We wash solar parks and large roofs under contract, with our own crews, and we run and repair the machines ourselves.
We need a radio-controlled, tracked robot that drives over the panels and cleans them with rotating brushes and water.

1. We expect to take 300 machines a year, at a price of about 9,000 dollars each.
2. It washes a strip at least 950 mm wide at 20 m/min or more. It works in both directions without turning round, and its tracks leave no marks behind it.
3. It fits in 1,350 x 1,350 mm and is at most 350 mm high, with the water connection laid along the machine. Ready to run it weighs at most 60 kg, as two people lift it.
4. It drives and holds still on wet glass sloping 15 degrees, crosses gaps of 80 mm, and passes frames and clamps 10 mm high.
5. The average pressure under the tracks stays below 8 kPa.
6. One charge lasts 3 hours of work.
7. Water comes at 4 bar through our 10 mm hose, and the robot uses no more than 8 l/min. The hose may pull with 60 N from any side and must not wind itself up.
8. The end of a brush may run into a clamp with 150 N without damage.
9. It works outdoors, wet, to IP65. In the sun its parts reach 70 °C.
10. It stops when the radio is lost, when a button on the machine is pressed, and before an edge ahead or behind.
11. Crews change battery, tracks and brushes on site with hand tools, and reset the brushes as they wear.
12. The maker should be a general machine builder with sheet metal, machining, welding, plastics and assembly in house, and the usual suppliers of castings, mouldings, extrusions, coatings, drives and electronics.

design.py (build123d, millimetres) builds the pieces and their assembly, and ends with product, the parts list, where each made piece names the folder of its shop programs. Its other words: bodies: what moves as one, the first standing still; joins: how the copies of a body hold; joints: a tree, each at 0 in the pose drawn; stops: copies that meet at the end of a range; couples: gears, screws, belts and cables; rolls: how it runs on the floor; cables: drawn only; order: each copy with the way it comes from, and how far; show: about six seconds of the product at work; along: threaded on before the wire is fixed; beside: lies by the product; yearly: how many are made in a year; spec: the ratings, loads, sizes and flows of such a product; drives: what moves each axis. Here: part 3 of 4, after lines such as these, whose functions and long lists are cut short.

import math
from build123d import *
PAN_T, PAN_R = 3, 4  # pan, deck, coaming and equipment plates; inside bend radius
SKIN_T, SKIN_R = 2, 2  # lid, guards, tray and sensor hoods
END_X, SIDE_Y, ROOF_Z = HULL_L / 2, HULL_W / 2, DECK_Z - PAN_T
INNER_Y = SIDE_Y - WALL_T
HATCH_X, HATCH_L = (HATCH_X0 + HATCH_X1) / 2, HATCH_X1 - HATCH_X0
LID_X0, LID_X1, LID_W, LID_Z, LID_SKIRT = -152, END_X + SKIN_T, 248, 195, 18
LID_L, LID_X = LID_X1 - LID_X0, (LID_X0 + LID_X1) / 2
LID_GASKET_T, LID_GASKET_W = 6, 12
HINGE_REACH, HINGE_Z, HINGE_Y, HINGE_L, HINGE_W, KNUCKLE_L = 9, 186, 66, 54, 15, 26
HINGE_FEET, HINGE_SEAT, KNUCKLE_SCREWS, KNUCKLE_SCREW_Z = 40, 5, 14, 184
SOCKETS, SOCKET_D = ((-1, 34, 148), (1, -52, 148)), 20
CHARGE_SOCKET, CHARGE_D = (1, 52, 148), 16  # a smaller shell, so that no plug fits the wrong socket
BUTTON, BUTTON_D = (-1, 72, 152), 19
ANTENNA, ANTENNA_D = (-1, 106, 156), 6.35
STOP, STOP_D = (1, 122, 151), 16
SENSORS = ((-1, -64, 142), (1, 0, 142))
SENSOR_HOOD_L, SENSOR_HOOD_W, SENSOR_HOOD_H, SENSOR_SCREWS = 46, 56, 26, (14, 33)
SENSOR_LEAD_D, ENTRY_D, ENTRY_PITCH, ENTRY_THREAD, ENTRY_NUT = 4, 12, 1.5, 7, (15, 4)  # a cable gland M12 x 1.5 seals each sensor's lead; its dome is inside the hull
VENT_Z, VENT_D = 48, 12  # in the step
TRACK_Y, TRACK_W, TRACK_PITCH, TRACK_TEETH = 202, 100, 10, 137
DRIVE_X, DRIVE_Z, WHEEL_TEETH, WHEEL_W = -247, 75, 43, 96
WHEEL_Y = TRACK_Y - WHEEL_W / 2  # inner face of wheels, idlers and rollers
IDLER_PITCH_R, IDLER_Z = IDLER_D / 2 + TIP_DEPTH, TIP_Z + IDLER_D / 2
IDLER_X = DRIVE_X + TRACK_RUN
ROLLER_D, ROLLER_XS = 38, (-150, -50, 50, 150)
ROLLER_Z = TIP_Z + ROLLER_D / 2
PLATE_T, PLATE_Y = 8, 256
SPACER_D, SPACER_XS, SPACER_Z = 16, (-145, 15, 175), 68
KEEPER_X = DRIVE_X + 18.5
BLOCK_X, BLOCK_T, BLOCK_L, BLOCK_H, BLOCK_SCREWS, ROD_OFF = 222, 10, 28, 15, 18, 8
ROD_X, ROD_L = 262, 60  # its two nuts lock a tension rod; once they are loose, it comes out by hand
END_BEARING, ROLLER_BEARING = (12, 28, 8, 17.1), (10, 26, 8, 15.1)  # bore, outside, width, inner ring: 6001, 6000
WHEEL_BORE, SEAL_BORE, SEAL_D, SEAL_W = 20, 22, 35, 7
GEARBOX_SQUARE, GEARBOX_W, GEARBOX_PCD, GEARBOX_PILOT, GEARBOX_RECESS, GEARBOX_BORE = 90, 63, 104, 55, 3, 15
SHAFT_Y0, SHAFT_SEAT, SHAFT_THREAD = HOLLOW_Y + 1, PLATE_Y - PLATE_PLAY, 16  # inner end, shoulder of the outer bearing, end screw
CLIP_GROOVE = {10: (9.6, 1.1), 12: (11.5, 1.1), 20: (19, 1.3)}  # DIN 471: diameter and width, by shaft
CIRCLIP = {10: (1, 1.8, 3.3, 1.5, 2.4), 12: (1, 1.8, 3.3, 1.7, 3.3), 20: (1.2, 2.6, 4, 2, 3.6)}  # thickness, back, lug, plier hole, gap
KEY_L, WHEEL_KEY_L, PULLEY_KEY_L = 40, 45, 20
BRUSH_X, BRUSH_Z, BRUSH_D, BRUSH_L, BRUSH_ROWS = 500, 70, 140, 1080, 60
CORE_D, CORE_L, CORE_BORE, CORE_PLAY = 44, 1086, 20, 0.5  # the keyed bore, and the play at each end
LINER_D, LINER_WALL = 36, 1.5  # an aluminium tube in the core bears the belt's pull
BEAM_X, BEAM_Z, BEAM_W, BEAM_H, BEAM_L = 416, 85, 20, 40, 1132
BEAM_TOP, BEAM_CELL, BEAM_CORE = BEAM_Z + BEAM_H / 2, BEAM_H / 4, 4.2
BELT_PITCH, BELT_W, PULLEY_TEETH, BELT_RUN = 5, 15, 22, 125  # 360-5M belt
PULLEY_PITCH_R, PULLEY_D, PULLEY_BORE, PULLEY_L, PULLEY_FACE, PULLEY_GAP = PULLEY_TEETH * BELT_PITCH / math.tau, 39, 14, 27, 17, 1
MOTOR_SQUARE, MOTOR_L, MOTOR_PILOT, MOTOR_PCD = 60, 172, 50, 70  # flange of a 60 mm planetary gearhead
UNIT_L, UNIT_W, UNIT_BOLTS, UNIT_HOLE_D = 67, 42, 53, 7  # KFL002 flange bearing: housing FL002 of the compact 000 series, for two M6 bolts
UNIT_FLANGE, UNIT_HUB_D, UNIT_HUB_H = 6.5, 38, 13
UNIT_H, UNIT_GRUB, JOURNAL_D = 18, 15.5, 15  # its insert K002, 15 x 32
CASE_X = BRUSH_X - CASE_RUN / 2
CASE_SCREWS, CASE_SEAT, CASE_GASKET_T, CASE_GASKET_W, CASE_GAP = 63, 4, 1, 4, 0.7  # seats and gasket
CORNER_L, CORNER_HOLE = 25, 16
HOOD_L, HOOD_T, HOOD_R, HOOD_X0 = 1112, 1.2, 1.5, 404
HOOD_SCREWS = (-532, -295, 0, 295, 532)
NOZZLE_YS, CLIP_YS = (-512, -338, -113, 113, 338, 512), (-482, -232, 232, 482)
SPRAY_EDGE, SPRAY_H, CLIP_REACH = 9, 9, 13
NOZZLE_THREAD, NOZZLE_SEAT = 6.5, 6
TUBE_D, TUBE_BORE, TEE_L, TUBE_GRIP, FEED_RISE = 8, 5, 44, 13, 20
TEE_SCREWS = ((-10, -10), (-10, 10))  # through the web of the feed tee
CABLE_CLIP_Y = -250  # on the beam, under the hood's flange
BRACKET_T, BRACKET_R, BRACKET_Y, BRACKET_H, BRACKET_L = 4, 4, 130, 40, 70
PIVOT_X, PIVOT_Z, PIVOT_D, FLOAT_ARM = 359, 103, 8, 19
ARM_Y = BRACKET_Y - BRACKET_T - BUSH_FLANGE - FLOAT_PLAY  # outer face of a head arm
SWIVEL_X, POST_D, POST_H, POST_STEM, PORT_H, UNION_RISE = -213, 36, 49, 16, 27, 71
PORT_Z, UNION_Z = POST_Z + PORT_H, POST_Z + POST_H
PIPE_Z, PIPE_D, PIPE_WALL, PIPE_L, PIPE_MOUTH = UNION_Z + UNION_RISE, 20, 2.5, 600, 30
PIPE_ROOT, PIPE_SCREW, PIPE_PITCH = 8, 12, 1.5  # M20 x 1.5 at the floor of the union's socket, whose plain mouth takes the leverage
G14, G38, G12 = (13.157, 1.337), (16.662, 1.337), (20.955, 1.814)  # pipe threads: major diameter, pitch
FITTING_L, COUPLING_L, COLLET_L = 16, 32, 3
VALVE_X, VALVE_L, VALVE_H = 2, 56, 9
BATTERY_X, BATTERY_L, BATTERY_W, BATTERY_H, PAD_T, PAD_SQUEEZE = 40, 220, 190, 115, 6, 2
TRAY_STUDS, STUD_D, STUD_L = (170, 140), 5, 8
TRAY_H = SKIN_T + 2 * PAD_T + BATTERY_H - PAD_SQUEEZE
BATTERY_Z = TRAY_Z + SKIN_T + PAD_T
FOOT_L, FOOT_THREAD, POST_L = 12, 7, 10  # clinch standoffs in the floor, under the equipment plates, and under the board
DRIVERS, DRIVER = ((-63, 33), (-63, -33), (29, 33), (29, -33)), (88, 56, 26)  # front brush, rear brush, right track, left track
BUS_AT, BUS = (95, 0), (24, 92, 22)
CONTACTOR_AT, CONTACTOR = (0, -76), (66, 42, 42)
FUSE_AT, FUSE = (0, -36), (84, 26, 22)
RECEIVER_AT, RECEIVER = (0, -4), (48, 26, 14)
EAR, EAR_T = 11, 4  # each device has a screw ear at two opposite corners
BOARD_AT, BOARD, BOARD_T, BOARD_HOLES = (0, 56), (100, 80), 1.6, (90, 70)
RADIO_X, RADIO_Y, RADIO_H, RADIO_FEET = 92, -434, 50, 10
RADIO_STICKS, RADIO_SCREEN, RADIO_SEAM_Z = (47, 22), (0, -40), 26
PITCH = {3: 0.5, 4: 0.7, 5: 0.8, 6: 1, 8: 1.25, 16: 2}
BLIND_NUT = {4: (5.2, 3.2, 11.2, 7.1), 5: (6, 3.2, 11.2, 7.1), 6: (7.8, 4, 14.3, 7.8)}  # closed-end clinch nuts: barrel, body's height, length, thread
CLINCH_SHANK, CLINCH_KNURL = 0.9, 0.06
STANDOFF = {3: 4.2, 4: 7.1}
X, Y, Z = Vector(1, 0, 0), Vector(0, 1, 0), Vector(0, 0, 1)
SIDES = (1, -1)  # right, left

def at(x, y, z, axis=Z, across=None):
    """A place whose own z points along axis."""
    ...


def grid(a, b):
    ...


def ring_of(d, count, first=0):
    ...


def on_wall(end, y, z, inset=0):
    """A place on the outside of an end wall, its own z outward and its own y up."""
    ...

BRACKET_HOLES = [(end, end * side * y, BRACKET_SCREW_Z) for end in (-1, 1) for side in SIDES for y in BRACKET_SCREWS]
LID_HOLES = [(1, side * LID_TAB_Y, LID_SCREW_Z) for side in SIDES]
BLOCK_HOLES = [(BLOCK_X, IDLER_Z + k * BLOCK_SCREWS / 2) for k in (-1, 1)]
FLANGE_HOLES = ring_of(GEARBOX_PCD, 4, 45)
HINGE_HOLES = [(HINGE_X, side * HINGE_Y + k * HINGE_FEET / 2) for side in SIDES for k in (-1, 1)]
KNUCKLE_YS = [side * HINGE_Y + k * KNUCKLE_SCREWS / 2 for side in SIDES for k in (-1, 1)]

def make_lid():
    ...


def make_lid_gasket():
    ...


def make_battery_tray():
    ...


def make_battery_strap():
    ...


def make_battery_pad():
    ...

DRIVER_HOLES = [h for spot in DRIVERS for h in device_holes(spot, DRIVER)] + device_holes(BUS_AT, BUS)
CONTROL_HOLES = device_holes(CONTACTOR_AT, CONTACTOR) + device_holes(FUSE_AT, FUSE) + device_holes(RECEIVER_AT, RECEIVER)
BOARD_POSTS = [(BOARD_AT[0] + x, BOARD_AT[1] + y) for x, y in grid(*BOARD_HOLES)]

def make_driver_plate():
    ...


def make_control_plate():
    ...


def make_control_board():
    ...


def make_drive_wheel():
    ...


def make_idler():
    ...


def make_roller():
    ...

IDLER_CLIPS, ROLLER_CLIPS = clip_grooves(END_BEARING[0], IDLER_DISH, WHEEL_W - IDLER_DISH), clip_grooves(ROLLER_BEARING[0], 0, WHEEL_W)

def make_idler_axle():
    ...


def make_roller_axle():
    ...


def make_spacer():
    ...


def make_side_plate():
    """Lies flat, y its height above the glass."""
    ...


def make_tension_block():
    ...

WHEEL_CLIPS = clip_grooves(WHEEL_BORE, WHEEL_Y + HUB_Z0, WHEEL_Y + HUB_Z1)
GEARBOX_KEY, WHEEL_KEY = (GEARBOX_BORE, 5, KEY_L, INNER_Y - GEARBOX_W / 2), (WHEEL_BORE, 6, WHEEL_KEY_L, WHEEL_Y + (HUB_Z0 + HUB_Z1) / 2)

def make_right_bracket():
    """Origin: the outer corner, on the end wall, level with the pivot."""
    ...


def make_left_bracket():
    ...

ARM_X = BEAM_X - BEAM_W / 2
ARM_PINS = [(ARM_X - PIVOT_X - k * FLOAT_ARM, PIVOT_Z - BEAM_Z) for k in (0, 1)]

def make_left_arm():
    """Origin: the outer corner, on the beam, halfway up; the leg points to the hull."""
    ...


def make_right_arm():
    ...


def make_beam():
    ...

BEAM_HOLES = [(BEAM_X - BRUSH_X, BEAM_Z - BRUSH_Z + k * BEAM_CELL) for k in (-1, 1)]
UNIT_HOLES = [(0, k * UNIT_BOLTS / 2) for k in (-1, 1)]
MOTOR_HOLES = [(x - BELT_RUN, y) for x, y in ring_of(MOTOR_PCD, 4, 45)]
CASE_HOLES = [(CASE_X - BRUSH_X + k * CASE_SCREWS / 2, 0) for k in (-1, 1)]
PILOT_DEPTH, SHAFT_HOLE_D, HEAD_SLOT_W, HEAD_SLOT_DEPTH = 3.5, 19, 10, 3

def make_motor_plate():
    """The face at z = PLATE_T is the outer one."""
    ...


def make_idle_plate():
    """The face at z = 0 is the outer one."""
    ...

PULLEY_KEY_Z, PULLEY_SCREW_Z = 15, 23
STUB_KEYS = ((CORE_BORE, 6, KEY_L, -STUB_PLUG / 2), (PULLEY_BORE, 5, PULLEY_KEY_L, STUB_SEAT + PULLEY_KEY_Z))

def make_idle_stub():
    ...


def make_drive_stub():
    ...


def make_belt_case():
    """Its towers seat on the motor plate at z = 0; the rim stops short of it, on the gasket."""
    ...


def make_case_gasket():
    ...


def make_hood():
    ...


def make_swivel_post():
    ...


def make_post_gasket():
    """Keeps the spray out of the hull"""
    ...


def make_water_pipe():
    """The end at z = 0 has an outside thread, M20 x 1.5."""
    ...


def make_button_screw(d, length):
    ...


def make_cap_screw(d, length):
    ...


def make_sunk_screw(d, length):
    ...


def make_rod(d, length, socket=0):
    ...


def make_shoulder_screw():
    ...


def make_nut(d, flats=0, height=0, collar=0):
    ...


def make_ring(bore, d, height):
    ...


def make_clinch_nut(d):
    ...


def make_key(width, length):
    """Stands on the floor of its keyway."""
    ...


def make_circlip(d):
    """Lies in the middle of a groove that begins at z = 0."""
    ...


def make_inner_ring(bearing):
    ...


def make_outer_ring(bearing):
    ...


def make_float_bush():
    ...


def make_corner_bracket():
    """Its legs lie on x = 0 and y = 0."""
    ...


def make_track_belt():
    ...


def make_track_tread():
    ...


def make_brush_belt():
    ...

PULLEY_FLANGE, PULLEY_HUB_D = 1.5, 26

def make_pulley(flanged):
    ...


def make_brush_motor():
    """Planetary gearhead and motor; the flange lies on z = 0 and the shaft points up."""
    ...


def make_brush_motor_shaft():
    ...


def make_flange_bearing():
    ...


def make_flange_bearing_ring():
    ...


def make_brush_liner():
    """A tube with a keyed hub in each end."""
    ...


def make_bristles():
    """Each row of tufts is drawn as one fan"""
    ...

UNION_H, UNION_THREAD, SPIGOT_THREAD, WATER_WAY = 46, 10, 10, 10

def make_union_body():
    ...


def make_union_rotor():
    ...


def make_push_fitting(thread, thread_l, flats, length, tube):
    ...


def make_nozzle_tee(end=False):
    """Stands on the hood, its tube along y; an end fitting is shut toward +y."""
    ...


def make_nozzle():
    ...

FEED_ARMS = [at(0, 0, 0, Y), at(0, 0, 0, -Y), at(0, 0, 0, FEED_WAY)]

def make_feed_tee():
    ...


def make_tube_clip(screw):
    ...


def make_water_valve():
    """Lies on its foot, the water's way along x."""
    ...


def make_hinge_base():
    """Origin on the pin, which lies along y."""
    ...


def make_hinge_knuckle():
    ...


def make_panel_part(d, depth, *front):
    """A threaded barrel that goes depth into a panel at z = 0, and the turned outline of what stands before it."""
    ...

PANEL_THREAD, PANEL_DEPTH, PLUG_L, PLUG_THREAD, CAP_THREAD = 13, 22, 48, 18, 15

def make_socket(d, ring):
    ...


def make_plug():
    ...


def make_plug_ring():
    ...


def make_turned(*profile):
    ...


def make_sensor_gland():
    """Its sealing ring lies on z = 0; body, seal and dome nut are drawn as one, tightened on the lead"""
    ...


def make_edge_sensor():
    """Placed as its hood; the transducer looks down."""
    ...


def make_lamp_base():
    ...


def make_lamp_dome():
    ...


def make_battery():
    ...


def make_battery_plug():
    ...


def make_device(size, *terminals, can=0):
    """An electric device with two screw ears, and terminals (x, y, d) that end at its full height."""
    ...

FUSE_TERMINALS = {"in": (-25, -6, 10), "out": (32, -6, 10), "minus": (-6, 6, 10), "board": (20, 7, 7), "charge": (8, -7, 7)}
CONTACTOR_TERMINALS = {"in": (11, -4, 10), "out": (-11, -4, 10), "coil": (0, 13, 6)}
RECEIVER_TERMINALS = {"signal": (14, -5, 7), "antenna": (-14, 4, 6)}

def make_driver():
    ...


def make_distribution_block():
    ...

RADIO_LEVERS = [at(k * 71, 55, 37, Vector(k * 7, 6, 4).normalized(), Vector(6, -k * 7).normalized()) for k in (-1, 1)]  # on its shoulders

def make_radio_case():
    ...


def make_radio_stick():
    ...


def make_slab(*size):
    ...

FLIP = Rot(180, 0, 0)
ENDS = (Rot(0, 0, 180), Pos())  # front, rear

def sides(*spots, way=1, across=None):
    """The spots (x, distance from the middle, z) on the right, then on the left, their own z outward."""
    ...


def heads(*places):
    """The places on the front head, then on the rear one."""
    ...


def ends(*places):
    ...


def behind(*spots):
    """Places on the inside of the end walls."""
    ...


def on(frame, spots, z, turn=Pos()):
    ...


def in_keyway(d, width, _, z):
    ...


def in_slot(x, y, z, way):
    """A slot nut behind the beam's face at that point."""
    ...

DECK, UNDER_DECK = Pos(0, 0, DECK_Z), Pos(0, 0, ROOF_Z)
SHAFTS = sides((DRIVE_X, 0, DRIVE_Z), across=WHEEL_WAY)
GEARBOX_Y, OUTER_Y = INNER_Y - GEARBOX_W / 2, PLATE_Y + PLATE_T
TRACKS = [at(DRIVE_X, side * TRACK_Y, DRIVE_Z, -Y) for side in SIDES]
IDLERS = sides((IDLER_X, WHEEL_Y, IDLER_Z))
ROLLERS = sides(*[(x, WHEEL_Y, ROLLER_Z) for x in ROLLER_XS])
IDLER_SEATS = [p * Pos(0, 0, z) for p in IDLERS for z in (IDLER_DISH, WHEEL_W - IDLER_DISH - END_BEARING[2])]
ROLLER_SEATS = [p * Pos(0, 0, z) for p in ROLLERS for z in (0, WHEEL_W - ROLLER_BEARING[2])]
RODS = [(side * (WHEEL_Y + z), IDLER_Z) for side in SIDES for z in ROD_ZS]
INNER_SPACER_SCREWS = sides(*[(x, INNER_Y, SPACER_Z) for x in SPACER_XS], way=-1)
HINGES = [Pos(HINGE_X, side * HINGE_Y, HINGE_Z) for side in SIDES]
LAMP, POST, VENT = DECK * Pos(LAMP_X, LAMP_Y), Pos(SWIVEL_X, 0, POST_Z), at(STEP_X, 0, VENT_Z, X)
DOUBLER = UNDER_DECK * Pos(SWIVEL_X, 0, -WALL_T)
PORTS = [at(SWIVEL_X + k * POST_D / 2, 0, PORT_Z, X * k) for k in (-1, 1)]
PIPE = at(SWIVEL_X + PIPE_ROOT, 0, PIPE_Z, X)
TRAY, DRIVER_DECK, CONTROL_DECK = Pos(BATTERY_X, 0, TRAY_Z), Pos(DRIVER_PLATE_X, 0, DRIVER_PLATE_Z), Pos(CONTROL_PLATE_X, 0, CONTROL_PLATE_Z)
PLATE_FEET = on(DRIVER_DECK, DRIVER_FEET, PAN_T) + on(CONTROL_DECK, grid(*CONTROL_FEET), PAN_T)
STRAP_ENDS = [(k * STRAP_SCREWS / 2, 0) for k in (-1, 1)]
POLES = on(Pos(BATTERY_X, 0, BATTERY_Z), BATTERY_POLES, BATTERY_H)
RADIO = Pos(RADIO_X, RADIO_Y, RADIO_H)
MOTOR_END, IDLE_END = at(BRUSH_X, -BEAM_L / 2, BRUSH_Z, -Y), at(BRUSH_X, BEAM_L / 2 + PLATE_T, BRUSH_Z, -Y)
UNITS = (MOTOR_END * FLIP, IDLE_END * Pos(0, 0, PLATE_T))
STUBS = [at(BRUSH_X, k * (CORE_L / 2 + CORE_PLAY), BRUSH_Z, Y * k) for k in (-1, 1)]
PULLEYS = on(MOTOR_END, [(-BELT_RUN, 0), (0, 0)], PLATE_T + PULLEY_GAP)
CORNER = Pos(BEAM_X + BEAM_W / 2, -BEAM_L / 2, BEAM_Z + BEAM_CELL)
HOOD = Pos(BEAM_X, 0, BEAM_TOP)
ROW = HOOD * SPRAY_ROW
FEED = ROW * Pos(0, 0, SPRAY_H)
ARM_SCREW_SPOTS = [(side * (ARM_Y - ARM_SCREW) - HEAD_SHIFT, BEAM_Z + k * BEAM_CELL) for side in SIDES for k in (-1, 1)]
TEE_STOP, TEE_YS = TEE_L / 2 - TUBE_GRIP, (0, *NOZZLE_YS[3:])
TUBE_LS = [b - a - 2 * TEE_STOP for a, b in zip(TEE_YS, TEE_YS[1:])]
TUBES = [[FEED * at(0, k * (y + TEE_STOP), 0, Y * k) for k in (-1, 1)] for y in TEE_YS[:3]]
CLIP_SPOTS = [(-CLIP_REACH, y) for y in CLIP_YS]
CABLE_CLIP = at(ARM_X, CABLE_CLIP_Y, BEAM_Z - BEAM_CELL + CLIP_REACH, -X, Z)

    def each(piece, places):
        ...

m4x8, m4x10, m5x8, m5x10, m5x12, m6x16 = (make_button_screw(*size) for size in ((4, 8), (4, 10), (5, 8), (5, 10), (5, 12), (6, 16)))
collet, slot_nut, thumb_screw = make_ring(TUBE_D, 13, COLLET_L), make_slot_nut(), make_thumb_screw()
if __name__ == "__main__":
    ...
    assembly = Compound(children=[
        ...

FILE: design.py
        *each(make_key(6, WHEEL_KEY_L), [p * half * in_keyway(*WHEEL_KEY) for p in SHAFTS for half in ENDS[::-1]]),  # Wheel key
        *each(make_circlip(WHEEL_BORE), [p * Pos(0, 0, z) for p in SHAFTS for z in WHEEL_CLIPS]),  # Circlip
        *each(make_drive_wheel(), [p * Pos(0, 0, WHEEL_Y) for p in SHAFTS]),  # Drive wheel
        *each(make_outer_ring(END_BEARING), sides((DRIVE_X, SHAFT_SEAT, DRIVE_Z))),  # Plate bearing outer
        *each(make_inner_ring(END_BEARING), sides((DRIVE_X, SHAFT_SEAT, DRIVE_Z))),  # Plate bearing inner
        *each(make_ring(4.3, 12, 1), sides((KEEPER_X, OUTER_Y, DRIVE_Z))),  # Keeper washer
        *each(m4x8, sides((KEEPER_X, OUTER_Y + 1, DRIVE_Z))),  # Keeper screw
        *each(make_idler(), IDLERS),  # Idler
        *each(make_idler_axle(), IDLERS),  # Idler axle
        *each(make_outer_ring(END_BEARING), IDLER_SEATS),  # Idler bearing outer
        *each(make_inner_ring(END_BEARING), IDLER_SEATS),  # Idler bearing inner
        *each(make_circlip(END_BEARING[0]), [p * Pos(0, 0, z) for p in IDLERS for z in IDLER_CLIPS]),  # Idler circlip
        *each(make_tension_block(), sides((BLOCK_X, INNER_Y, IDLER_Z), way=-1) + sides((BLOCK_X, OUTER_Y, IDLER_Z))),  # Tension block
        *each(make_button_screw(4, 16), sides(*[(x, SIDE_Y, z) for x, z in BLOCK_HOLES]) + sides(*[(x, PLATE_Y, z) for x, z in BLOCK_HOLES], way=-1)),  # Block screw
        *each(make_rod(5, ROD_L), [at(ROD_X, y, z, X) for y, z in RODS]),  # Tension rod
        *each(make_nut(5), [at(BLOCK_X + k * BLOCK_T / 2, y, z, X * k) for k in (1, -1) for y, z in RODS]),  # Tension nut
        *each(make_roller(), ROLLERS),  # Roller
        *each(make_roller_axle(), ROLLERS),  # Roller axle
        *each(make_outer_ring(ROLLER_BEARING), ROLLER_SEATS),  # Roller bearing outer
        *each(make_inner_ring(ROLLER_BEARING), ROLLER_SEATS),  # Roller bearing inner
        *each(make_circlip(ROLLER_BEARING[0]), [p * Pos(0, 0, z) for p in ROLLERS for z in ROLLER_CLIPS]),  # Roller circlip
        *each(make_button_screw(5, 16), sides(*[(x, OUTER_Y, ROLLER_Z) for x in ROLLER_XS])),  # Axle screw
        *each(make_spacer(), sides(*[(x, SIDE_Y, SPACER_Z) for x in SPACER_XS])),  # Spacer
        *each(m6x16, INNER_SPACER_SCREWS),  # Spacer screw
        *each(m6x16, sides(*[(x, OUTER_Y, SPACER_Z) for x in SPACER_XS])),  # Side plate screw
        *each(make_side_plate(), [at(0, y, 0, -Y) for y in (OUTER_Y, -PLATE_Y)]),  # Side plate
        *each(make_track_belt(), TRACKS),  # Track belt
        *each(make_track_tread(), TRACKS),  # Track tread
        # end walls and deck
        *each(make_socket(SOCKET_D, PLUG_THREAD), [on_wall(*spot) for spot in SOCKETS]),  # Socket
        *each(make_nut(SOCKET_D, 24, 4), behind(*SOCKETS)),  # Socket nut
        *each(make_plug(), [on_wall(*spot) for spot in SOCKETS]),  # Head plug
        *each(make_plug_ring(), [on_wall(*spot) for spot in SOCKETS]),  # Head plug ring
        on_wall(*CHARGE_SOCKET) * make_socket(CHARGE_D, CAP_THREAD),  # Charge socket-1
        behind(CHARGE_SOCKET)[0] * make_nut(CHARGE_D, 19, 4),  # Charge socket nut-1
        on_wall(*CHARGE_SOCKET) * make_turned((CAP_THREAD / 2, 3), (9.5, 3), (9.5, 12), (8.5, 13), (0, 13), (0, 11), (CAP_THREAD / 2, 11)),  # Socket cap-1
        on_wall(*BUTTON) * make_panel_part(BUTTON_D, PANEL_DEPTH, (11, 0), (11, 14), (10, 15), (8, 15), (8, 19)),  # Power button-1
        behind(BUTTON)[0] * make_nut(BUTTON_D, 22, 3),  # Power button nut-1
        on_wall(*STOP) * make_panel_part(STOP_D, PANEL_DEPTH, (10, 0), (10, 4), (6, 4), (6, 8)),  # Stop button-1
        on_wall(*STOP) * make_turned((0, 8), (13, 8), (13, 14), (10, 17), (0, 18)),  # Stop button head-1
        behind(STOP)[0] * make_nut(STOP_D, 19, 4),  # Stop button nut-1
        on_wall(*ANTENNA) * make_panel_part(ANTENNA_D, PANEL_DEPTH, (5, 0), (5, 3), (4, 3), (4, 10), (4.8, 10), (4.8, 19), (3, 20), (3, 24)),  # Antenna socket-1
        on_wall(*ANTENNA) * make_turned((0, 24), (4, 24), (3.5, 46), (2, 48), (0, 48)),  # Antenna-1
        behind(ANTENNA)[0] * make_nut(ANTENNA_D, 8, 2.5),  # Antenna nut-1
        VENT * make_panel_part(VENT_D, PANEL_THREAD + 1, (8.5, 0), (8.5, 6), (7, 7.5)),  # Vent plug-1
        VENT * Pos(0, 0, -PAN_T) * FLIP * make_nut(VENT_D, 15, 4),  # Vent nut-1
        *each(make_sensor_gland(), behind(*SENSORS)),  # Sensor gland
        *each(make_nut(ENTRY_D, *ENTRY_NUT), [on_wall(*spot) for spot in SENSORS]),  # Sensor gland nut
        *each(make_edge_sensor(), [on_wall(*spot) for spot in SENSORS]),  # Edge sensor
        *each(make_button_screw(3, 8), [on_wall(*spot) * at(SENSOR_HOOD_W / 2, 0, z, X) for spot in SENSORS for z in SENSOR_SCREWS]),  # Sensor screw
        LAMP * make_lamp_base(),  # Lamp base-1
        LAMP * make_lamp_dome(),  # Lamp dome-1
        LAMP * Pos(0, 0, -PAN_T) * FLIP * make_nut(POST_STEM, 22, 5),  # Lamp nut-1
        # water
        POST * make_swivel_post(),  # Swivel post-1
        DECK * Pos(SWIVEL_X, 0) * make_post_gasket(),  # Post gasket-1
        DOUBLER * FLIP * make_nut(POST_STEM),  # Post nut-1
        *each(make_push_fitting(G14, 7, 17, FITTING_L, TUBE_D), PORTS),  # Port fitting
        *each(collet, [p * Pos(0, 0, FITTING_L) for p in PORTS]),  # Port collet
        Pos(SWIVEL_X, 0, UNION_Z) * make_union_body(),  # Rotary union-1
        Pos(SWIVEL_X, 0, UNION_Z) * make_union_rotor(),  # Union rotor-1
        PIPE * make_water_pipe(),  # Water pipe-1
        PIPE * Pos(0, 0, PIPE_L) * make_push_fitting(G38, SPIGOT_THREAD, 21, COUPLING_L, 10),  # Hose coupling-1
        PIPE * Pos(0, 0, PIPE_L + COUPLING_L) * make_ring(10, 17, COLLET_L),  # Hose collet-1
        Pos(VALVE_X, 0, LID_Z) * make_water_valve(),  # Water valve-1
        # under the lid
        DRIVER_DECK * make_driver_plate(),  # Driver plate-1
        CONTROL_DECK * make_control_plate(),  # Control plate-1
        *each(m4x8, PLATE_FEET),  # Standoff screw
        *each(make_driver(), on(DRIVER_DECK, DRIVERS, PAN_T)),  # Motor driver
        DRIVER_DECK * Pos(*BUS_AT, PAN_T) * make_distribution_block(),  # Distribution block-1
        CONTROL_DECK * Pos(*CONTACTOR_AT, PAN_T) * make_device(CONTACTOR, *CONTACTOR_TERMINALS.values(), can=38),  # Contactor-1
        CONTROL_DECK * Pos(*FUSE_AT, PAN_T) * make_device(FUSE, *FUSE_TERMINALS.values()),  # Fuse block-1
        CONTROL_DECK * Pos(*RECEIVER_AT, PAN_T) * make_device(RECEIVER, *RECEIVER_TERMINALS.values()),  # Receiver-1
        *each(make_clinch_nut(4), on(DRIVER_DECK, DRIVER_HOLES, 0, FLIP) + on(CONTROL_DECK, CONTROL_HOLES, 0, FLIP)),  # Device clinch nut
        *each(m4x10, on(DRIVER_DECK, DRIVER_HOLES, PAN_T + EAR_T) + on(CONTROL_DECK, CONTROL_HOLES, PAN_T + EAR_T)),  # Device screw
        *each(make_ring(3, STANDOFF[3], POST_L), on(CONTROL_DECK, BOARD_POSTS, 0)),  # Board standoff
        CONTROL_DECK * Pos(*BOARD_AT, POST_L) * make_control_board(),  # Control board-1
        *each(make_button_screw(3, 8), on(CONTROL_DECK, BOARD_POSTS, POST_L + BOARD_T)),  # Board screw
        TRAY * make_battery_tray(),  # Battery tray-1
        *each(make_clinch_nut(5), on(TRAY, STRAP_ENDS, TRAY_H - SKIN_T, FLIP)),  # Tray clinch nut

        *each(make_nut(STUD_D, 8, 2.5), on(TRAY, grid(*TRAY_STUDS), SKIN_T)),  # Tray nut
        *each(make_battery_pad(), [*on(TRAY, [(0, 45), (0, -45)], SKIN_T), TRAY * Pos(0, 0, TRAY_H - PAD_T)]),  # Battery pad
        Pos(BATTERY_X, 0, BATTERY_Z) * make_battery(),  # Battery-1
        POLES[0] * make_battery_plug(),  # Plus plug-1
        POLES[1] * make_battery_plug(),  # Minus plug-1
        TRAY * Pos(0, 0, TRAY_H) * make_battery_strap(),  # Battery strap-1
        *each(thumb_screw, on(TRAY, STRAP_ENDS, TRAY_H + SKIN_T)),  # Strap screw
        # lid
        Pos(LID_X, 0, LID_Z) * make_lid(),  # Lid-1
        Pos(HATCH_X, 0, LID_Z - SKIN_T - LID_GASKET_T) * make_lid_gasket(),  # Lid gasket-1
        *each(make_hinge_base(), HINGES),  # Hinge base
        *each(make_hinge_knuckle(), HINGES),  # Hinge knuckle
        *each(make_cap_screw(4, 12), on(DECK, HINGE_HOLES, HINGE_SEAT)),  # Hinge screw
        *each(m4x8, [at(LID_X0 + SKIN_T, y, KNUCKLE_SCREW_Z, X) for y in KNUCKLE_YS]),  # Knuckle screw
        *each(thumb_screw, [on_wall(*spot, -SKIN_T) for spot in LID_HOLES]),  # Lid screw
        # head mounts
        *each(make_right_bracket(), ends(Pos(END_X, BRACKET_Y, PIVOT_Z))),  # Right bracket
        *each(make_left_bracket(), ends(Pos(END_X, -BRACKET_Y, PIVOT_Z))),  # Left bracket
        *each(make_ring(6.4, 12, 1.6), [on_wall(*spot, -BRACKET_T) for spot in BRACKET_HOLES]),  # Bracket washer
        *each(make_cap_screw(6, 14), [on_wall(*spot, -BRACKET_T - 1.6) for spot in BRACKET_HOLES]),  # Bracket screw
        *each(make_float_bush(), ends(*sides((PIVOT_X, BRACKET_Y - BRACKET_T, PIVOT_Z), way=-1))),  # Float bush
        *each(make_right_arm(), ends(Pos(ARM_X, ARM_Y, BEAM_Z) * ENDS[0])),  # Right arm
        *each(make_left_arm(), ends(Pos(ARM_X, -ARM_Y, BEAM_Z) * ENDS[0])),  # Left arm
        *each(make_shoulder_screw(), ends(*sides(*[(ARM_X - x, ARM_Y, PIVOT_Z) for x, _ in ARM_PINS]))),  # Float pin
        *each(make_nut(6, collar=1.8), ends(*sides(*[(ARM_X - x, ARM_Y - BRACKET_T, PIVOT_Z) for x, _ in ARM_PINS], way=-1))),  # Float nut
        *each(slot_nut, heads(*[in_slot(ARM_X, y, z, -X) for y, z in ARM_SCREW_SPOTS])),  # Arm slot nut
        *each(m5x10, heads(*[at(ARM_X - BRACKET_T, y, z, -X) for y, z in ARM_SCREW_SPOTS])),  # Arm screw
        # heads
        *each(make_beam(), heads(at(BEAM_X, 0, BEAM_Z, -Y))),  # Beam
        *each(make_motor_plate(), heads(MOTOR_END)),  # Motor plate
        *each(make_idle_plate(), heads(IDLE_END)),  # Idle plate
        *each(make_sunk_screw(5, 20), heads(*on(MOTOR_END, BEAM_HOLES, PLATE_T))),  # Motor plate screw
        *each(make_button_screw(5, 20), heads(*on(IDLE_END, BEAM_HOLES, 0, FLIP))),  # Idle plate screw
        *each(make_corner_bracket(), heads(CORNER)),  # Corner bracket
        *each(slot_nut, heads(CORNER * in_slot(0, CORNER_HOLE, 0, X))),  # Corner slot nut
        *each(m5x10, heads(CORNER * at(4, CORNER_HOLE, 0, X), CORNER * at(CORNER_HOLE, 4, 0, Y))),  # Corner screw
        *each(make_flange_bearing(), heads(*UNITS)),  # Flange bearing
        *each(make_flange_bearing_ring(), heads(*UNITS)),  # Flange bearing ring
        *each(make_cap_screw(6, 14), heads(*[q for p in UNITS for q in on(p, UNIT_HOLES, UNIT_FLANGE)])),  # Bearing screw
        *each(make_rod(4, 4, 2), heads(*[p * at(JOURNAL_D / 2 + 4, 0, UNIT_GRUB, X) for p in UNITS])),  # Bearing set screw
        *each(make_ring(LINER_D, CORE_D, CORE_L), heads(at(BRUSH_X, -CORE_L / 2, BRUSH_Z, Y))),  # Brush core
        *each(make_brush_liner(), heads(at(BRUSH_X, 0, BRUSH_Z, Y))),  # Brush liner
        *each(make_bristles(), heads(at(BRUSH_X, 0, BRUSH_Z, Y))),  # Brush bristles
        *each(make_drive_stub(), heads(STUBS[0])),  # Drive stub
        *each(make_idle_stub(), heads(STUBS[1])),  # Idle stub
        *each(make_key(6, KEY_L), heads(*[p * in_keyway(*STUB_KEYS[0]) for p in STUBS])),  # Core key
        *each(make_key(5, PULLEY_KEY_L), heads(STUBS[0] * in_keyway(*STUB_KEYS[1]))),  # Pulley key
        *each(make_brush_motor(), heads(MOTOR_END * Pos(-BELT_RUN, 0))),  # Brush motor
        *each(make_brush_motor_shaft(), heads(MOTOR_END * Pos(-BELT_RUN, 0))),  # Brush motor shaft
        *each(m5x12, heads(*on(MOTOR_END, MOTOR_HOLES, PLATE_T - HEAD_SLOT_DEPTH))),  # Motor screw
        *each(make_pulley(flanged=True), heads(PULLEYS[0])),  # Pulley
        *each(make_pulley(flanged=False), heads(PULLEYS[1])),  # Brush pulley
        *each(make_rod(4, 4, 2), heads(*[p * at(PULLEY_HUB_D / 2, 0, PULLEY_SCREW_Z, X) for p in PULLEYS])),  # Pulley set screw
        *each(make_brush_belt(), heads(PULLEYS[0] * Pos(0, 0, PULLEY_FLANGE + PULLEY_FACE / 2))),  # Brush belt
        *each(make_belt_case(), heads(MOTOR_END * Pos(CASE_X - BRUSH_X, 0, PLATE_T))),  # Belt case
        *each(make_case_gasket(), heads(MOTOR_END * Pos(CASE_X - BRUSH_X, 0, PLATE_T))),  # Case gasket
        *each(make_cap_screw(4, 10), heads(*on(MOTOR_END, CASE_HOLES, PLATE_T + CASE_SEAT))),  # Case screw
        *each(make_hood(), heads(HOOD)),  # Hood
        *each(slot_nut, heads(*[HOOD * in_slot(0, y, 0, Z) for y in HOOD_SCREWS])),  # Hood slot nut
        *each(make_button_screw(5, 6), heads(*[HOOD * Pos(0, y, HOOD_T) for y in HOOD_SCREWS])),  # Hood screw
        *each(make_feed_tee(), heads(FEED)),  # Feed tee
        *each(collet, heads(*[FEED * arm * Pos(0, 0, TEE_L / 2 - COLLET_L) for arm in FEED_ARMS])),  # Feed tee collet
        *each(make_button_screw(3, 16), heads(*on(FEED, TEE_SCREWS, 0))),  # Tee screw
        *each(make_nut(3, collar=1.6), heads(*on(ROW, TEE_SCREWS, -HOOD_T, FLIP))),  # Tee nut
        *each(make_nozzle_tee(), heads(*[ROW * Pos(0, k * y) for y in TEE_YS[1:3] for k in (-1, 1)])),  # Nozzle tee
        *each(make_nozzle_tee(end=True), heads(*[ROW * end * Pos(0, TEE_YS[3]) for end in ENDS])),  # Nozzle end
        *each(make_nozzle(), heads(*[ROW * Pos(0, y, -HOOD_T) * FLIP for y in NOZZLE_YS])),  # Nozzle
        *each(make_ring(TUBE_BORE, TUBE_D, TUBE_LS[0]), heads(*TUBES[0])),  # Inner spray tube
        *each(make_ring(TUBE_BORE, TUBE_D, TUBE_LS[1]), heads(*TUBES[1])),  # Middle spray tube
        *each(make_ring(TUBE_BORE, TUBE_D, TUBE_LS[2]), heads(*TUBES[2])),  # Outer spray tube
        *each(make_tube_clip(4), heads(*[ROW * Pos(0, y) for y in CLIP_YS])),  # Tube clip
        *each(m4x10, heads(*on(ROW, CLIP_SPOTS, 2))),  # Clip screw
        *each(make_nut(4, collar=1.8), heads(*on(ROW, CLIP_SPOTS, -HOOD_T, FLIP))),  # Clip nut
        *each(make_tube_clip(5), heads(CABLE_CLIP)),  # Cable clip
        *each(slot_nut, heads(in_slot(ARM_X, CABLE_CLIP_Y, BEAM_Z - BEAM_CELL, -X))),  # Cable slot nut
        *each(m5x8, heads(CABLE_CLIP * Pos(-CLIP_REACH, 0, 2))),  # Cable clip screw
        # transmitter
        RADIO * Pos(0, 0, -RADIO_H) * make_radio_case(),  # Transmitter-1
        *each(make_radio_stick(), [RADIO * Pos(k * RADIO_STICKS[0], RADIO_STICKS[1]) for k in (-1, 1)]),  # Transmitter stick
        RADIO * Pos(*RADIO_SCREEN, -2) * make_slab(60, 32, 1.5),  # Transmitter screen-1
        *each(make_slab(10, 9, 2), on(RADIO * Pos(*RADIO_SCREEN), [(k * 38, j * 11) for k in (-1, 1) for j in (-1, 0, 1)], 0)),  # Transmitter key
        RADIO * Pos(0, 34) * make_slab(22, 26, 2),  # Transmitter switch-1
        *each(make_turned((0, 0), (5, 0), (4, 12), (0, 12)), on(RADIO, [(-10, 59), (10, 59)], 0)),  # Transmitter knob
        *each(make_turned((0, 0), (4, 0), (4, 3), (1.5, 3), (2.5, 20), (0, 21)), on(RADIO, [(-60, 48), (60, 48), (-42, 58), (42, 58)], 0) + [RADIO * Pos(0, 0, -RADIO_H) * p for p in RADIO_LEVERS]),  # Transmitter toggle
    ])


# ---------------------------------------------------------------- product

def n(piece, *numbers):
    return [f"{piece}-{k}" for k in numbers]


def nth(piece, k, count=1, after=0):
    """The copies of the k-th side, roller or head, where each has count of them."""
    return n(piece, *range(after + k * count + 1, after + (k + 1) * count + 1))


def ones(k, *pieces):
    return [f"{piece}-{k + 1}" for piece in pieces]


def made(name, material, finish):
    return {name: {"folder": name.lower().replace(" ", "_"), "material": material, "finish": finish}}


def bought(name, finish, material, grams, *threads, **more):
    return {"bought": name, "finish": finish, "material": material, "grams": grams, **({"threads": list(threads)} if threads else {}), **more}


def stainless(name):
    return {"bought": name, "finish": "stainless steel", "material": "stainless steel 304"}


def thread(male, size, start, end):
    d, pitch = size if isinstance(size, tuple) else (size, PITCH[size])
    return {"male": male, "d": d, "pitch": pitch, "from": list(start), "to": list(end)}


def along_z(male, size, z0, z1, x=0, y=0):
    return thread(male, size, (x, y, z0), (x, y, z1))


def blind_nut(d, grams):
    return bought(f"self-clinching nut M{d} with closed end, stainless", "stainless steel", STEEL, grams, along_z(False, d, -CLINCH_SHANK, BLIND_NUT[d][3] - CLINCH_SHANK))


def circlip(d, grams):
    return bought(f"shaft circlip DIN 471 {d} x {CIRCLIP[d][0]}, groove {CLIP_GROOVE[d][0]} x {CLIP_GROOVE[d][1]}", "stainless steel", "stainless spring steel 301", grams, flexible=True)


def panel(piece, nut, name, finish, material, grams, size, nut_h, nut_grams, *threads):
    """A part for a panel hole, and its nut; each comes with a sealing ring under its flange, which is not drawn"""
    return {piece: bought(name, finish, material, grams, along_z(True, size, 0, -PANEL_THREAD), *threads), nut: bought(f"panel nut {size[0]} x {size[1]}, {nut_h} high", finish, material, nut_grams, along_z(False, size, 0, nut_h))}


SHEET, BAR, STEEL, TURNED_STEEL, POM = "aluminium 5052-H32", "aluminium 6061-T6", "stainless steel 304", "stainless steel 303", "acetal (POM)"
GREY, BLACK, WHITE, BLUE = "#4d5565 paint", "#1d1e22 paint", "#f1f2f4 plastic", "#1f4fe0 plastic"
TRACK_MOTOR = "brushless worm gear motor with Hall encoder, 24 V 150 W 3000 rpm, gearbox 50:1, 13 N m, 90 mm flange, hollow shaft 15, spring-applied brake 0.5 N m on the motor shaft (coil 24 V 5 W)"
BRUSH_MOTOR = "brushless planetary gear motor with Hall encoder, 24 V 200 W 3000 rpm, gearbox 12:1, 6.5 N m, 60 mm flange, IP65"
TRACK = "toothed track belt T10, 10 mm pitch, 1370 x 100, steel-corded polyurethane with notched guide rib 10 x 9 and rubber face"
BRUSH = "roller brush 140 x 1080, soft nylon bristles 0.3 mm in a PVC core on an aluminium tube 36 x 1.5, hubs bore 20 with keyway"
FLANGE_UNIT = f"oval flanged ball bearing unit KFL002, compact series, stainless, shaft {JOURNAL_D}, bolts {UNIT_BOLTS} apart in holes of {UNIT_HOLE_D}, flange {UNIT_L} long and {UNIT_W} wide"
UNION = "rotary union G1/2 with elbow socket M20 x 1.5, brass, two sealed ball bearings 20 x 32 x 7, 2RS, 28 apart, 10 bar"
HINGE, RADIO_SET = "block hinge 54 x 15 with slotted feet, black zinc, stainless pin", "radio transmitter 2.4 GHz, 8 channels, with its cells"
PORT, COUPLING, FEED_TEE = "push-in fitting R1/4, 8 mm tube, 10 bar", "push-in fitting G3/8, 10 mm hose, 10 bar", "push-in tee with two fixing holes, 8 mm tube, 10 bar"
LAMP_UNIT, STOP_UNIT, AERIAL = "LED warning lamp 24 V 2 W, red, 72 mm, IP65", "emergency stop button 16 mm, 26 mm head, twist release, 1 NC, IP65", "stub antenna 2.4 GHz on a sealed SMA socket"
SOCKET_UNIT, PLUG_UNIT = (f"circular {kind} 20 mm, keyed, 3 x 25 A and 6 signal contacts, IP67" for kind in ("panel socket", "cable plug"))
SLOT_NUT = bought("T-slot nut for profile, slot 6, M5", "stainless steel", STEEL, 2.2, along_z(False, 5, 1.2, -3.4))
THUMB_SCREW = bought("knurled thumb screw M5 x 10, with collar, head 16, nylon locking patch", "stainless steel", STEEL, 9, along_z(True, 5, 0, -10))

pieces = {}
for names, material, finish in (
        (("Hull pan", "Right wall", "Left wall", "Deck", "Deck doubler", "Coaming", "Sensor hood", "Track guard"), SHEET, GREY), (("Lid",), SHEET, "#7fd628 paint"),
        (("Battery tray", "Battery strap", "Driver plate", "Control plate"), SHEET, "aluminium"), (("Handle",), STEEL, "stainless steel"),
        (("Lid gasket", "Battery pad", "Case gasket"), "foam", "black foam"), (("Flange gasket", "Post gasket"), "rubber NBR", "black rubber"), (("Control board",), "FR4", "green plastic"),
        (("Drive wheel", "Idler", "Roller"), POM, WHITE), (("Drive shaft", "Idler axle", "Roller axle", "Drive stub", "Idle stub"), TURNED_STEEL, "stainless steel"),
        (("Side plate", "Spacer", "Tension block", "Seal housing", "Water pipe"), BAR, "aluminium"), (("Motor plate", "Idle plate", "Swivel post"), BAR, BLACK),
        (("Beam",), "aluminium 6063-T6", BLACK), (("Right bracket", "Left bracket", "Right arm", "Left arm"), STEEL, BLACK),
        (("Hood",), SHEET, "#4a433f paint"), (("Belt case",), "ASA", "#262932 plastic")):
    for name in names:
        pieces |= made(name, material, finish)
LOCKED, SEALED = " with thread lock", " sealing screw with thread lock"  # a sealing screw has an O-ring under its head, which is not drawn
PATCHED = " with nylon locking patch"  # where thread lock would crack a plastic, and on what is loosened again to set or to service it
for standard, names in {
        "ISO7380 M3x8" + PATCHED: ("Sensor screw", "Board screw"), "ISO7380 M3x16": ("Tee screw",), "ISO7380 M4x8" + LOCKED: ("Keeper screw", "Knuckle screw"), "ISO7380 M4x8" + PATCHED: ("Standoff screw",),
        "ISO7380 M4x10": ("Clip screw",), "ISO7380 M4x10" + LOCKED: ("Device screw",), "ISO7380 M4x16" + LOCKED: ("Block screw",), "ISO7380 M5x6" + LOCKED: ("Hood screw",),
        "ISO7380 M5x8" + PATCHED: ("Cable clip screw",), "ISO7380 M5x10" + LOCKED: ("Arm screw", "Corner screw"), "ISO7380 M5x12" + LOCKED: ("Guard screw",), "ISO7380 M5x12" + PATCHED: ("Motor screw",),
        "ISO7380 M5x16" + PATCHED: ("Axle screw",), "ISO7380 M5x20" + LOCKED: ("Idle plate screw",), "ISO7380 M6x16" + LOCKED: ("Shaft screw",), "ISO7380 M6x16" + PATCHED: ("Side plate screw",),
        "ISO7380 M6x16" + SEALED: ("Spacer screw",), "ISO10642 M6x20" + SEALED: ("Flange screw",),
        "ISO4762 M4x10" + PATCHED: ("Case screw",), "ISO4762 M4x12" + LOCKED: ("Hinge screw",), "ISO4762 M6x14" + LOCKED: ("Bearing screw",), "ISO4762 M6x14" + PATCHED: ("Bracket screw",),
        "ISO10642 M5x20" + LOCKED: ("Motor plate screw",), "ISO4026 M4x4" + LOCKED: ("Bearing set screw", "Pulley set screw"), f"ROD M5x{ROD_L}": ("Tension rod",),
        "ISO4032 M5": ("Tension nut",), "ISO4032 M8" + LOCKED: ("Handle nut",), "ISO4035 M5" + LOCKED: ("Tray nut",), "ISO4035 M16" + LOCKED: ("Post nut",),
        "ISO10511 M3": ("Tee nut",), "ISO10511 M4": ("Clip nut",), "ISO7040 M6": ("Float nut",), "ISO7089 M6": ("Bracket washer",),
        "CLINCH M4": ("Device clinch nut",), "CLINCH M5": ("Tray clinch nut",), "STANDOFF M3x10": ("Board standoff",), f"STUD M{STUD_D}x{STUD_L}": ("Tray stud",)}.items():
    pieces |= {name: stainless(standard) for name in names}
for name, size, (bore, outside, width, _) in (("Plate", 6001, END_BEARING), ("Idler", 6001, END_BEARING), ("Roller", 6000, ROLLER_BEARING)):  # balls and black seals are drawn as part of the outer ring
    sealed_bearing = f"sealed deep-groove ball bearing {size}-2RS C3, {bore} x {outside} x {width}, stainless"  # the C3 clearance makes up for the press fits
    pieces |= {f"{name} bearing inner": {**stainless(sealed_bearing), "material": "stainless steel 420"}, f"{name} bearing outer": {"bought": sealed_bearing, "finish": "blackened steel", "material": "stainless steel 420"}}
for name, side in (("Right", 1), ("Left", -1)):
    pieces[f"{name} track motor"] = bought(TRACK_MOTOR, "#8d939c paint", "aluminium A380", 2540, *[along_z(False, 6, -side * GEARBOX_W / 2, -side * (GEARBOX_W / 2 - 12), x, y) for x, y in FLANGE_HOLES])
for name, length in zip(("Inner", "Middle", "Outer"), TUBE_LS):
    pieces[f"{name} spray tube"] = bought(f"polyurethane tube 8 x 5, 10 bar, {length:.0f} long", "black plastic", "TPU", round(0.037 * length, 1))
pieces |= {
    "Track motor output": bought(TRACK_MOTOR, "steel", "steel C45", 300),
    "Track belt": bought(TRACK, WHITE, "TPU", 740, flexible=True), "Track tread": bought(TRACK, "black rubber", "rubber EPDM", 740, flexible=True),
    "Shaft seal": bought("rotary shaft seal 22 x 35 x 7, type AS, nbr, stainless spring", "black rubber", "rubber NBR", 9),
    "Gearbox key": bought("parallel key DIN6885 A 5 x 5 x 40, stainless", "stainless steel", STEEL, 7.6),
    "Wheel key": bought("parallel key DIN6885 A 6 x 6 x 45, stainless", "stainless steel", STEEL, 12.4),
    "Core key": bought("parallel key DIN6885 A 6 x 6 x 40, stainless", "stainless steel", STEEL, 11),
    "Pulley key": bought("parallel key DIN6885 A 5 x 5 x 20, stainless", "stainless steel", STEEL, 3.7),
    "Circlip": circlip(WHEEL_BORE, 1.3), "Idler circlip": circlip(END_BEARING[0], 0.5), "Roller circlip": circlip(ROLLER_BEARING[0], 0.4),
    "Hinge clinch nut": blind_nut(4, 1.5), "Hull clinch nut": blind_nut(5, 1.9), "Bracket clinch nut": blind_nut(6, 4.8),
    "Plate standoff": bought("self-clinching blind standoff M4 x 12, stainless", "stainless steel", STEEL, 2.9, along_z(False, 4, FOOT_L, FOOT_L - FOOT_THREAD)),
    "Keyhole standoff": bought("self-clinching keyhole standoff 7.1 x 12, neck 4, for a 3 mm plate, stainless", "stainless steel", STEEL, 4.5),
    "Shaft washer": bought("shaft end washer M6, 6.4 x 22 x 5, stainless", "stainless steel", STEEL, 13.7),
    "Keeper washer": bought("large washer ISO 7093 M4, 4.3 x 12 x 1", "stainless steel", STEEL, 0.8),
    "Handle washer": bought("fibre sealing washer 8 x 18 x 2", "#e0604a plastic", "phenolic laminate", 0.5),
    **panel("Socket", "Socket nut", SOCKET_UNIT, "nickel", "zinc", 32, (SOCKET_D, 1), 4, 5, along_z(True, (PLUG_THREAD, 1), 3, 11)),
    "Head plug": bought(PLUG_UNIT, "#34363b plastic", "PA6-GF30", 20), "Head plug ring": bought(PLUG_UNIT, "nickel", "zinc", 16, along_z(False, (PLUG_THREAD, 1), 3, 11)),
    **panel("Charge socket", "Charge socket nut", "circular panel socket 16 mm, keyed, 2 x 15 A, recessed female contacts, IP67", "nickel", "zinc", 20, (CHARGE_D, 1), 4, 3, along_z(True, (CAP_THREAD, 1), 3, 11)),
    "Socket cap": bought("screw cap for a 16 mm circular socket, IP67", "black plastic", "PA6-GF30", 2, along_z(False, (CAP_THREAD, 1), 3, 11)),
    **panel("Power button", "Power button nut", "latching push switch 19 mm, 36 V 5 A, IP67", "stainless steel", STEEL, 30, (BUTTON_D, 1), 3, 3),
    **panel("Stop button", "Stop button nut", STOP_UNIT, "black plastic", "PA6", 12, (STOP_D, 1), 4, 0.5), "Stop button head": bought(STOP_UNIT, "red plastic", "PA6", 4),
    **panel("Antenna socket", "Antenna nut", AERIAL, "brass", "brass C360", 10, (ANTENNA_D, 0.706), 2.5, 0.5), "Antenna": bought(AERIAL, "black plastic", "TPE", 3),
    **panel("Vent plug", "Vent nut", "pressure vent M12 x 1.5 with membrane, IP67", "black plastic", "PA6", 3, (VENT_D, 1.5), 4, 0.4),
    **panel("Lamp base", "Lamp nut", LAMP_UNIT, "black plastic", "PC", 50, (POST_STEM, 1.5), 5, 1.3), "Lamp dome": bought(LAMP_UNIT, "#f0262c plastic", "PC", 30),
    "Sensor gland": bought("nylon cable gland M12 x 1.5 with sealing ring, cable 3 to 6.5 mm, IP68", "black plastic", "PA6", 3.9, along_z(True, (ENTRY_D, ENTRY_PITCH), 0, -ENTRY_THREAD)),
    "Sensor gland nut": bought("panel nut 12 x 1.5, 4 high", "black plastic", "PA6", 0.4, along_z(False, (ENTRY_D, ENTRY_PITCH), 0, ENTRY_NUT[1])),
    "Edge sensor": bought("ultrasonic distance sensor 5 V, 30 to 500 mm, IP67", "black plastic", "ASA", 35,
                          *[thread(False, 3, (SENSOR_HOOD_W / 2 - SKIN_T, 0, z), (SENSOR_HOOD_W / 2 - SKIN_T - 8, 0, z)) for z in SENSOR_SCREWS]),
    "Port fitting": bought(PORT, "brass", "brass CW617N", 20, along_z(True, G14, 0, -7)), "Port collet": bought(PORT, BLUE, POM, 0.4),
    "Hose coupling": bought(COUPLING, "brass", "brass CW617N", 62, along_z(True, G38, 0, -SPIGOT_THREAD)), "Hose collet": bought(COUPLING, BLUE, POM, 0.6),
    "Rotary union": bought(UNION, "brass", "brass CW617N", 420, along_z(True, G12, 0, -UNION_THREAD)),
    "Union rotor": bought(UNION, "brass", "brass CW617N", 350, thread(False, (PIPE_D, PIPE_PITCH), (PIPE_ROOT, 0, UNION_RISE), (PIPE_ROOT + SPIGOT_THREAD, 0, UNION_RISE))),
    "Water valve": bought("push-in hand valve, 8 mm tube, 10 bar", "#2b2e34 plastic", "PBT-GF30", 24),
    "Motor driver": bought("brushless motor driver 24 V, 15 A, 30 A peak, with current limit", "#2a2c31 paint", "aluminium 6063", 190),
    "Distribution block": bought("fused distribution block 58 V 100 A with minus bus, blade fuses 2 x 15 A and 2 x 20 A", "#c8ccd2 plastic", "PA6-GF30", 90),
    "Contactor": bought("sealed DC contactor 100 A, coil 24 V 4 W", "black plastic", "PA6-GF30", 190),
    "Fuse block": bought("fuse block with minus stud, MIDI fuse 60 A 58 V, branch fuses 15 A and 3 A", "#b02a22 plastic", "PA6-GF30", 70),
    "Receiver": bought("radio receiver 2.4 GHz 5 V, serial output, with failsafe", "black plastic", "PA6-GF30", 14),
    "Battery": bought("lithium-ion battery 25.2 V 50 Ah, 1260 Wh, with protection board and thermistor", "#2456b0 plastic", "ABS V0", 7900),
    "Plus plug": bought("keyed single-pole battery plug 120 A, angled, red", "red plastic", "brass C360", 22),
    "Minus plug": bought("keyed single-pole battery plug 120 A, angled, black", "black plastic", "brass C360", 22),
    "Strap screw": THUMB_SCREW, "Lid screw": THUMB_SCREW, "Arm slot nut": SLOT_NUT, "Corner slot nut": SLOT_NUT, "Hood slot nut": SLOT_NUT, "Cable slot nut": SLOT_NUT,
    "Hinge base": bought(HINGE, BLACK, "zinc", 45),
    "Hinge knuckle": bought(HINGE, BLACK, "zinc", 31, *[thread(False, 4, (HINGE_REACH, k * KNUCKLE_SCREWS / 2, KNUCKLE_SCREW_Z - HINGE_Z), (HINGE_REACH - 8, k * KNUCKLE_SCREWS / 2, KNUCKLE_SCREW_Z - HINGE_Z)) for k in (-1, 1)]),
    "Float bush": bought("flanged plain bush 8 x 10 x 5.5, flange 15, plastic", "dark grey plastic", "filled pa6 with solid lubricant", 0.4),
    "Float pin": bought("shoulder screw 8 x 6, M6, stainless", "stainless steel", STEEL, 10, along_z(True, 6, 0, -11)),
    "Corner bracket": bought("corner bracket 25 x 25 x 20 for slot 6 profile", "aluminium", "aluminium A380", 12),
    "Flange bearing": bought(FLANGE_UNIT, "stainless steel", STEEL, 85),
    "Flange bearing ring": bought(FLANGE_UNIT, "stainless steel", "stainless steel 420", 32, thread(False, 4, (JOURNAL_D / 2, 0, UNIT_GRUB), (11, 0, UNIT_GRUB))),
    "Brush core": bought(BRUSH, WHITE, "PVC", 760), "Brush liner": bought(BRUSH, "aluminium", "aluminium 6063", 620), "Brush bristles": bought(BRUSH, "#232326 plastic", "PA6 bristles", 950, flexible=True),
    "Brush motor": bought(BRUSH_MOTOR, BLACK, "aluminium A380", 2100, *[along_z(False, 5, 0, -10, x, y) for x, y in ring_of(MOTOR_PCD, 4, 45)]),
    "Brush motor shaft": bought(BRUSH_MOTOR, "steel", "steel C45", 130),
    **{name: bought(f"timing pulley GT 5M, 22 teeth, 15 mm belt, {rim}, bore 14, keyway", "aluminium", "aluminium 6061", grams, thread(False, 4, (9.3, 0, PULLEY_SCREW_Z), (PULLEY_HUB_D / 2, 0, PULLEY_SCREW_Z)))
       for name, rim, grams in (("Pulley", "two flanges", 44), ("Brush pulley", "no flanges", 41))},
    "Brush belt": bought("high-torque timing belt GT3 5M, 5 mm pitch, 15 wide, endless, 360 long, 72 teeth", "black rubber", "rubber", 21, flexible=True),
    "Feed tee": bought(FEED_TEE, "#34363b plastic", "PBT-GF30", 12), "Feed tee collet": bought(FEED_TEE, BLUE, POM, 0.4),
    "Nozzle tee": bought("push-in nozzle tee, 8 mm tube, brass M6 seat, 10 bar", WHITE, "PBT-GF30", 6, along_z(False, 6, 0, NOZZLE_SEAT)),
    "Nozzle end": bought("push-in nozzle end fitting, 8 mm tube, brass M6 seat, 10 bar", WHITE, "PBT-GF30", 6, along_z(False, 6, 0, NOZZLE_SEAT)),
    "Nozzle": bought("fan spray nozzle M6 with thread seal, 110 degrees, 0.8 mm, 0.6 l/min at 4 bar", "stainless steel", STEEL, 5, along_z(True, 6, 0, -NOZZLE_THREAD)),
    "Tube clip": bought("tube clip 8 mm, black nylon", "black plastic", "PA6", 1), "Cable clip": bought("cable clip 8 mm for an M5 screw, black nylon", "black plastic", "PA6", 1),
    "Transmitter": bought(RADIO_SET, "#e6eaf2 plastic", "ASA", 480), "Transmitter stick": bought(RADIO_SET, "#20242c plastic", "ASA", 20),
    "Transmitter screen": bought(RADIO_SET, "#93b3b4 plastic", "PC", 6), "Transmitter key": bought(RADIO_SET, "#86c6ea plastic", "ASA", 0.3),
    "Transmitter switch": bought(RADIO_SET, "#8fb4dc plastic", "ASA", 1), "Transmitter knob": bought(RADIO_SET, "black plastic", "ASA", 1),
    "Transmitter toggle": bought(RADIO_SET, "chrome", STEEL, 3),
}

SIDE_NAMES, END_NAMES = ("right", "left"), ("front", "rear")
RADIO_PARTS = ["Transmitter-1", "Transmitter screen-1", "Transmitter switch-1", *nth("Transmitter stick", 0, 2), *nth("Transmitter key", 0, 6), *nth("Transmitter knob", 0, 2), *nth("Transmitter toggle", 0, 6)]
FLOOR_INSERTS = [*nth("Plate standoff", 0, 6), *nth("Keyhole standoff", 0, 2), *nth("Tray stud", 0, 4)]
bodies = {"hull": []}
joins = [["Hull pan-1", wall, "weld"] for wall in ("Right wall-1", "Left wall-1", "Deck-1", "Sensor hood-1", "Sensor hood-2")]  # TIG, watertight
joins += [["Deck-1", piece, "weld"] for piece in ("Right wall-1", "Left wall-1", "Coaming-1", "Coaming-2", "Deck doubler-1")] + [["Coaming-1", "Coaming-2", "weld"]]
joints, couples, stops, drives = [], [], [], []


def join(how, first, *others):
    joins.extend([first, other, how] for other in others)


def hinge(name, parent, copies, point, axis=Y, **more):
    bodies[name] = copies
    joints.append({"name": name, "type": "hinge", "on": parent, "moves": name, "at": list(point), "axis": list(axis), **more})


# Clinch nuts, studs and standoffs hold by the sheet flowing into an undercut of their shank, which is not drawn
join("press", "Hull pan-1", *n("Hull clinch nut", 9, 10), *nth("Bracket clinch nut", 0, 8), *FLOOR_INSERTS)
join("press", "Deck-1", *nth("Hinge clinch nut", 0, 4))
join("press", "Battery tray-1", *nth("Tray clinch nut", 0, 2))
join("press", "Driver plate-1", *nth("Device clinch nut", 0, 10))
join("press", "Control plate-1", *nth("Board standoff", 0, 4), *nth("Device clinch nut", 0, 6, 10))
join("press", "Battery-1", "Plus plug-1", "Minus plug-1")  # sprung contacts with a latch, unplugged by hand
join("glue", "Battery tray-1", *n("Battery pad", 1, 2))
join("glue", "Battery strap-1", "Battery pad-3")
join("glue", "Lid-1", "Lid gasket-1")

for k, (name, side) in enumerate(zip(SIDE_NAMES, SIDES)):
    track, belt = f"{name} track", f"Track belt-{k + 1}"
    hinge(track, "hull", ones(k, "Drive wheel", "Drive shaft", "Track motor output", "Gearbox key", "Shaft washer", "Shaft screw", "Plate bearing inner") + nth("Wheel key", k, 2) + nth("Circlip", k, 2),
          (DRIVE_X, side * TRACK_Y, DRIVE_Z))
    # Belt and tread run round the wheels, though they are listed with the hull; the idler's axle also slides in its slots to tension them
    hinge(f"{name} idler", "hull", ones(k, "Idler") + nth("Idler bearing outer", k, 2), (IDLER_X, side * TRACK_Y, IDLER_Z))
    couples.append({"follows": f"{name} idler", "drive": track, "between": ones(k, "Idler", "Drive wheel"), "belt": belt})
    drives.append({"joint": track, "by": [f"{name.title()} track motor-1", f"Track motor output-{k + 1}"], "rated": 13, "peak": 20, "speed": 360, "brake": True})
    join("press", f"{name.title()} wall-1", *nth("Hull clinch nut", k, 4))
    join("press", f"Seal housing-{k + 1}", f"Shaft seal-{k + 1}")
    join("press", f"Drive shaft-{k + 1}", f"Plate bearing inner-{k + 1}")
    join("snap", f"Drive shaft-{k + 1}", *nth("Circlip", k, 2))
    join("press", f"Idler-{k + 1}", *nth("Idler bearing outer", k, 2))
    join("snap", f"Idler axle-{k + 1}", *nth("Idler circlip", k, 2))
    for j, x in enumerate(ROLLER_XS):
        i = k * len(ROLLER_XS) + j
        hinge(f"{name} roller {j + 1}", "hull", ones(i, "Roller") + nth("Roller bearing outer", i, 2), (x, side * TRACK_Y, ROLLER_Z))
        couples.append({"follows": f"{name} roller {j + 1}", "drive": track, "between": [f"Roller-{i + 1}", f"Drive wheel-{k + 1}"], "belt": belt})
        join("press", f"Roller-{i + 1}", *nth("Roller bearing outer", i, 2))
        join("snap", f"Roller axle-{i + 1}", *nth("Roller circlip", i, 2))

HEAD_COUNTS = {"Beam": 1, "Right arm": 1, "Left arm": 1, "Float pin": 4, "Float nut": 4, "Arm slot nut": 4, "Arm screw": 4, "Motor plate": 1, "Idle plate": 1, "Motor plate screw": 2, "Idle plate screw": 2,
               "Corner bracket": 1, "Corner slot nut": 1, "Corner screw": 2, "Flange bearing": 2, "Bearing screw": 4, "Brush motor": 1, "Motor screw": 4, "Brush belt": 1, "Belt case": 1, "Case gasket": 1,
               "Case screw": 2, "Hood": 1, "Hood slot nut": 5, "Hood screw": 5, "Feed tee": 1, "Feed tee collet": 3, "Nozzle tee": 4, "Nozzle end": 2, "Nozzle": 6,
               "Inner spray tube": 2, "Middle spray tube": 2, "Outer spray tube": 2, "Tube clip": 4, "Clip screw": 4, "Clip nut": 4,
               "Tee screw": 2, "Tee nut": 2, "Cable clip": 1, "Cable slot nut": 1, "Cable clip screw": 1}


def of_head(k, *names):
    return [copy for name in names for copy in nth(name, k, HEAD_COUNTS[name])]
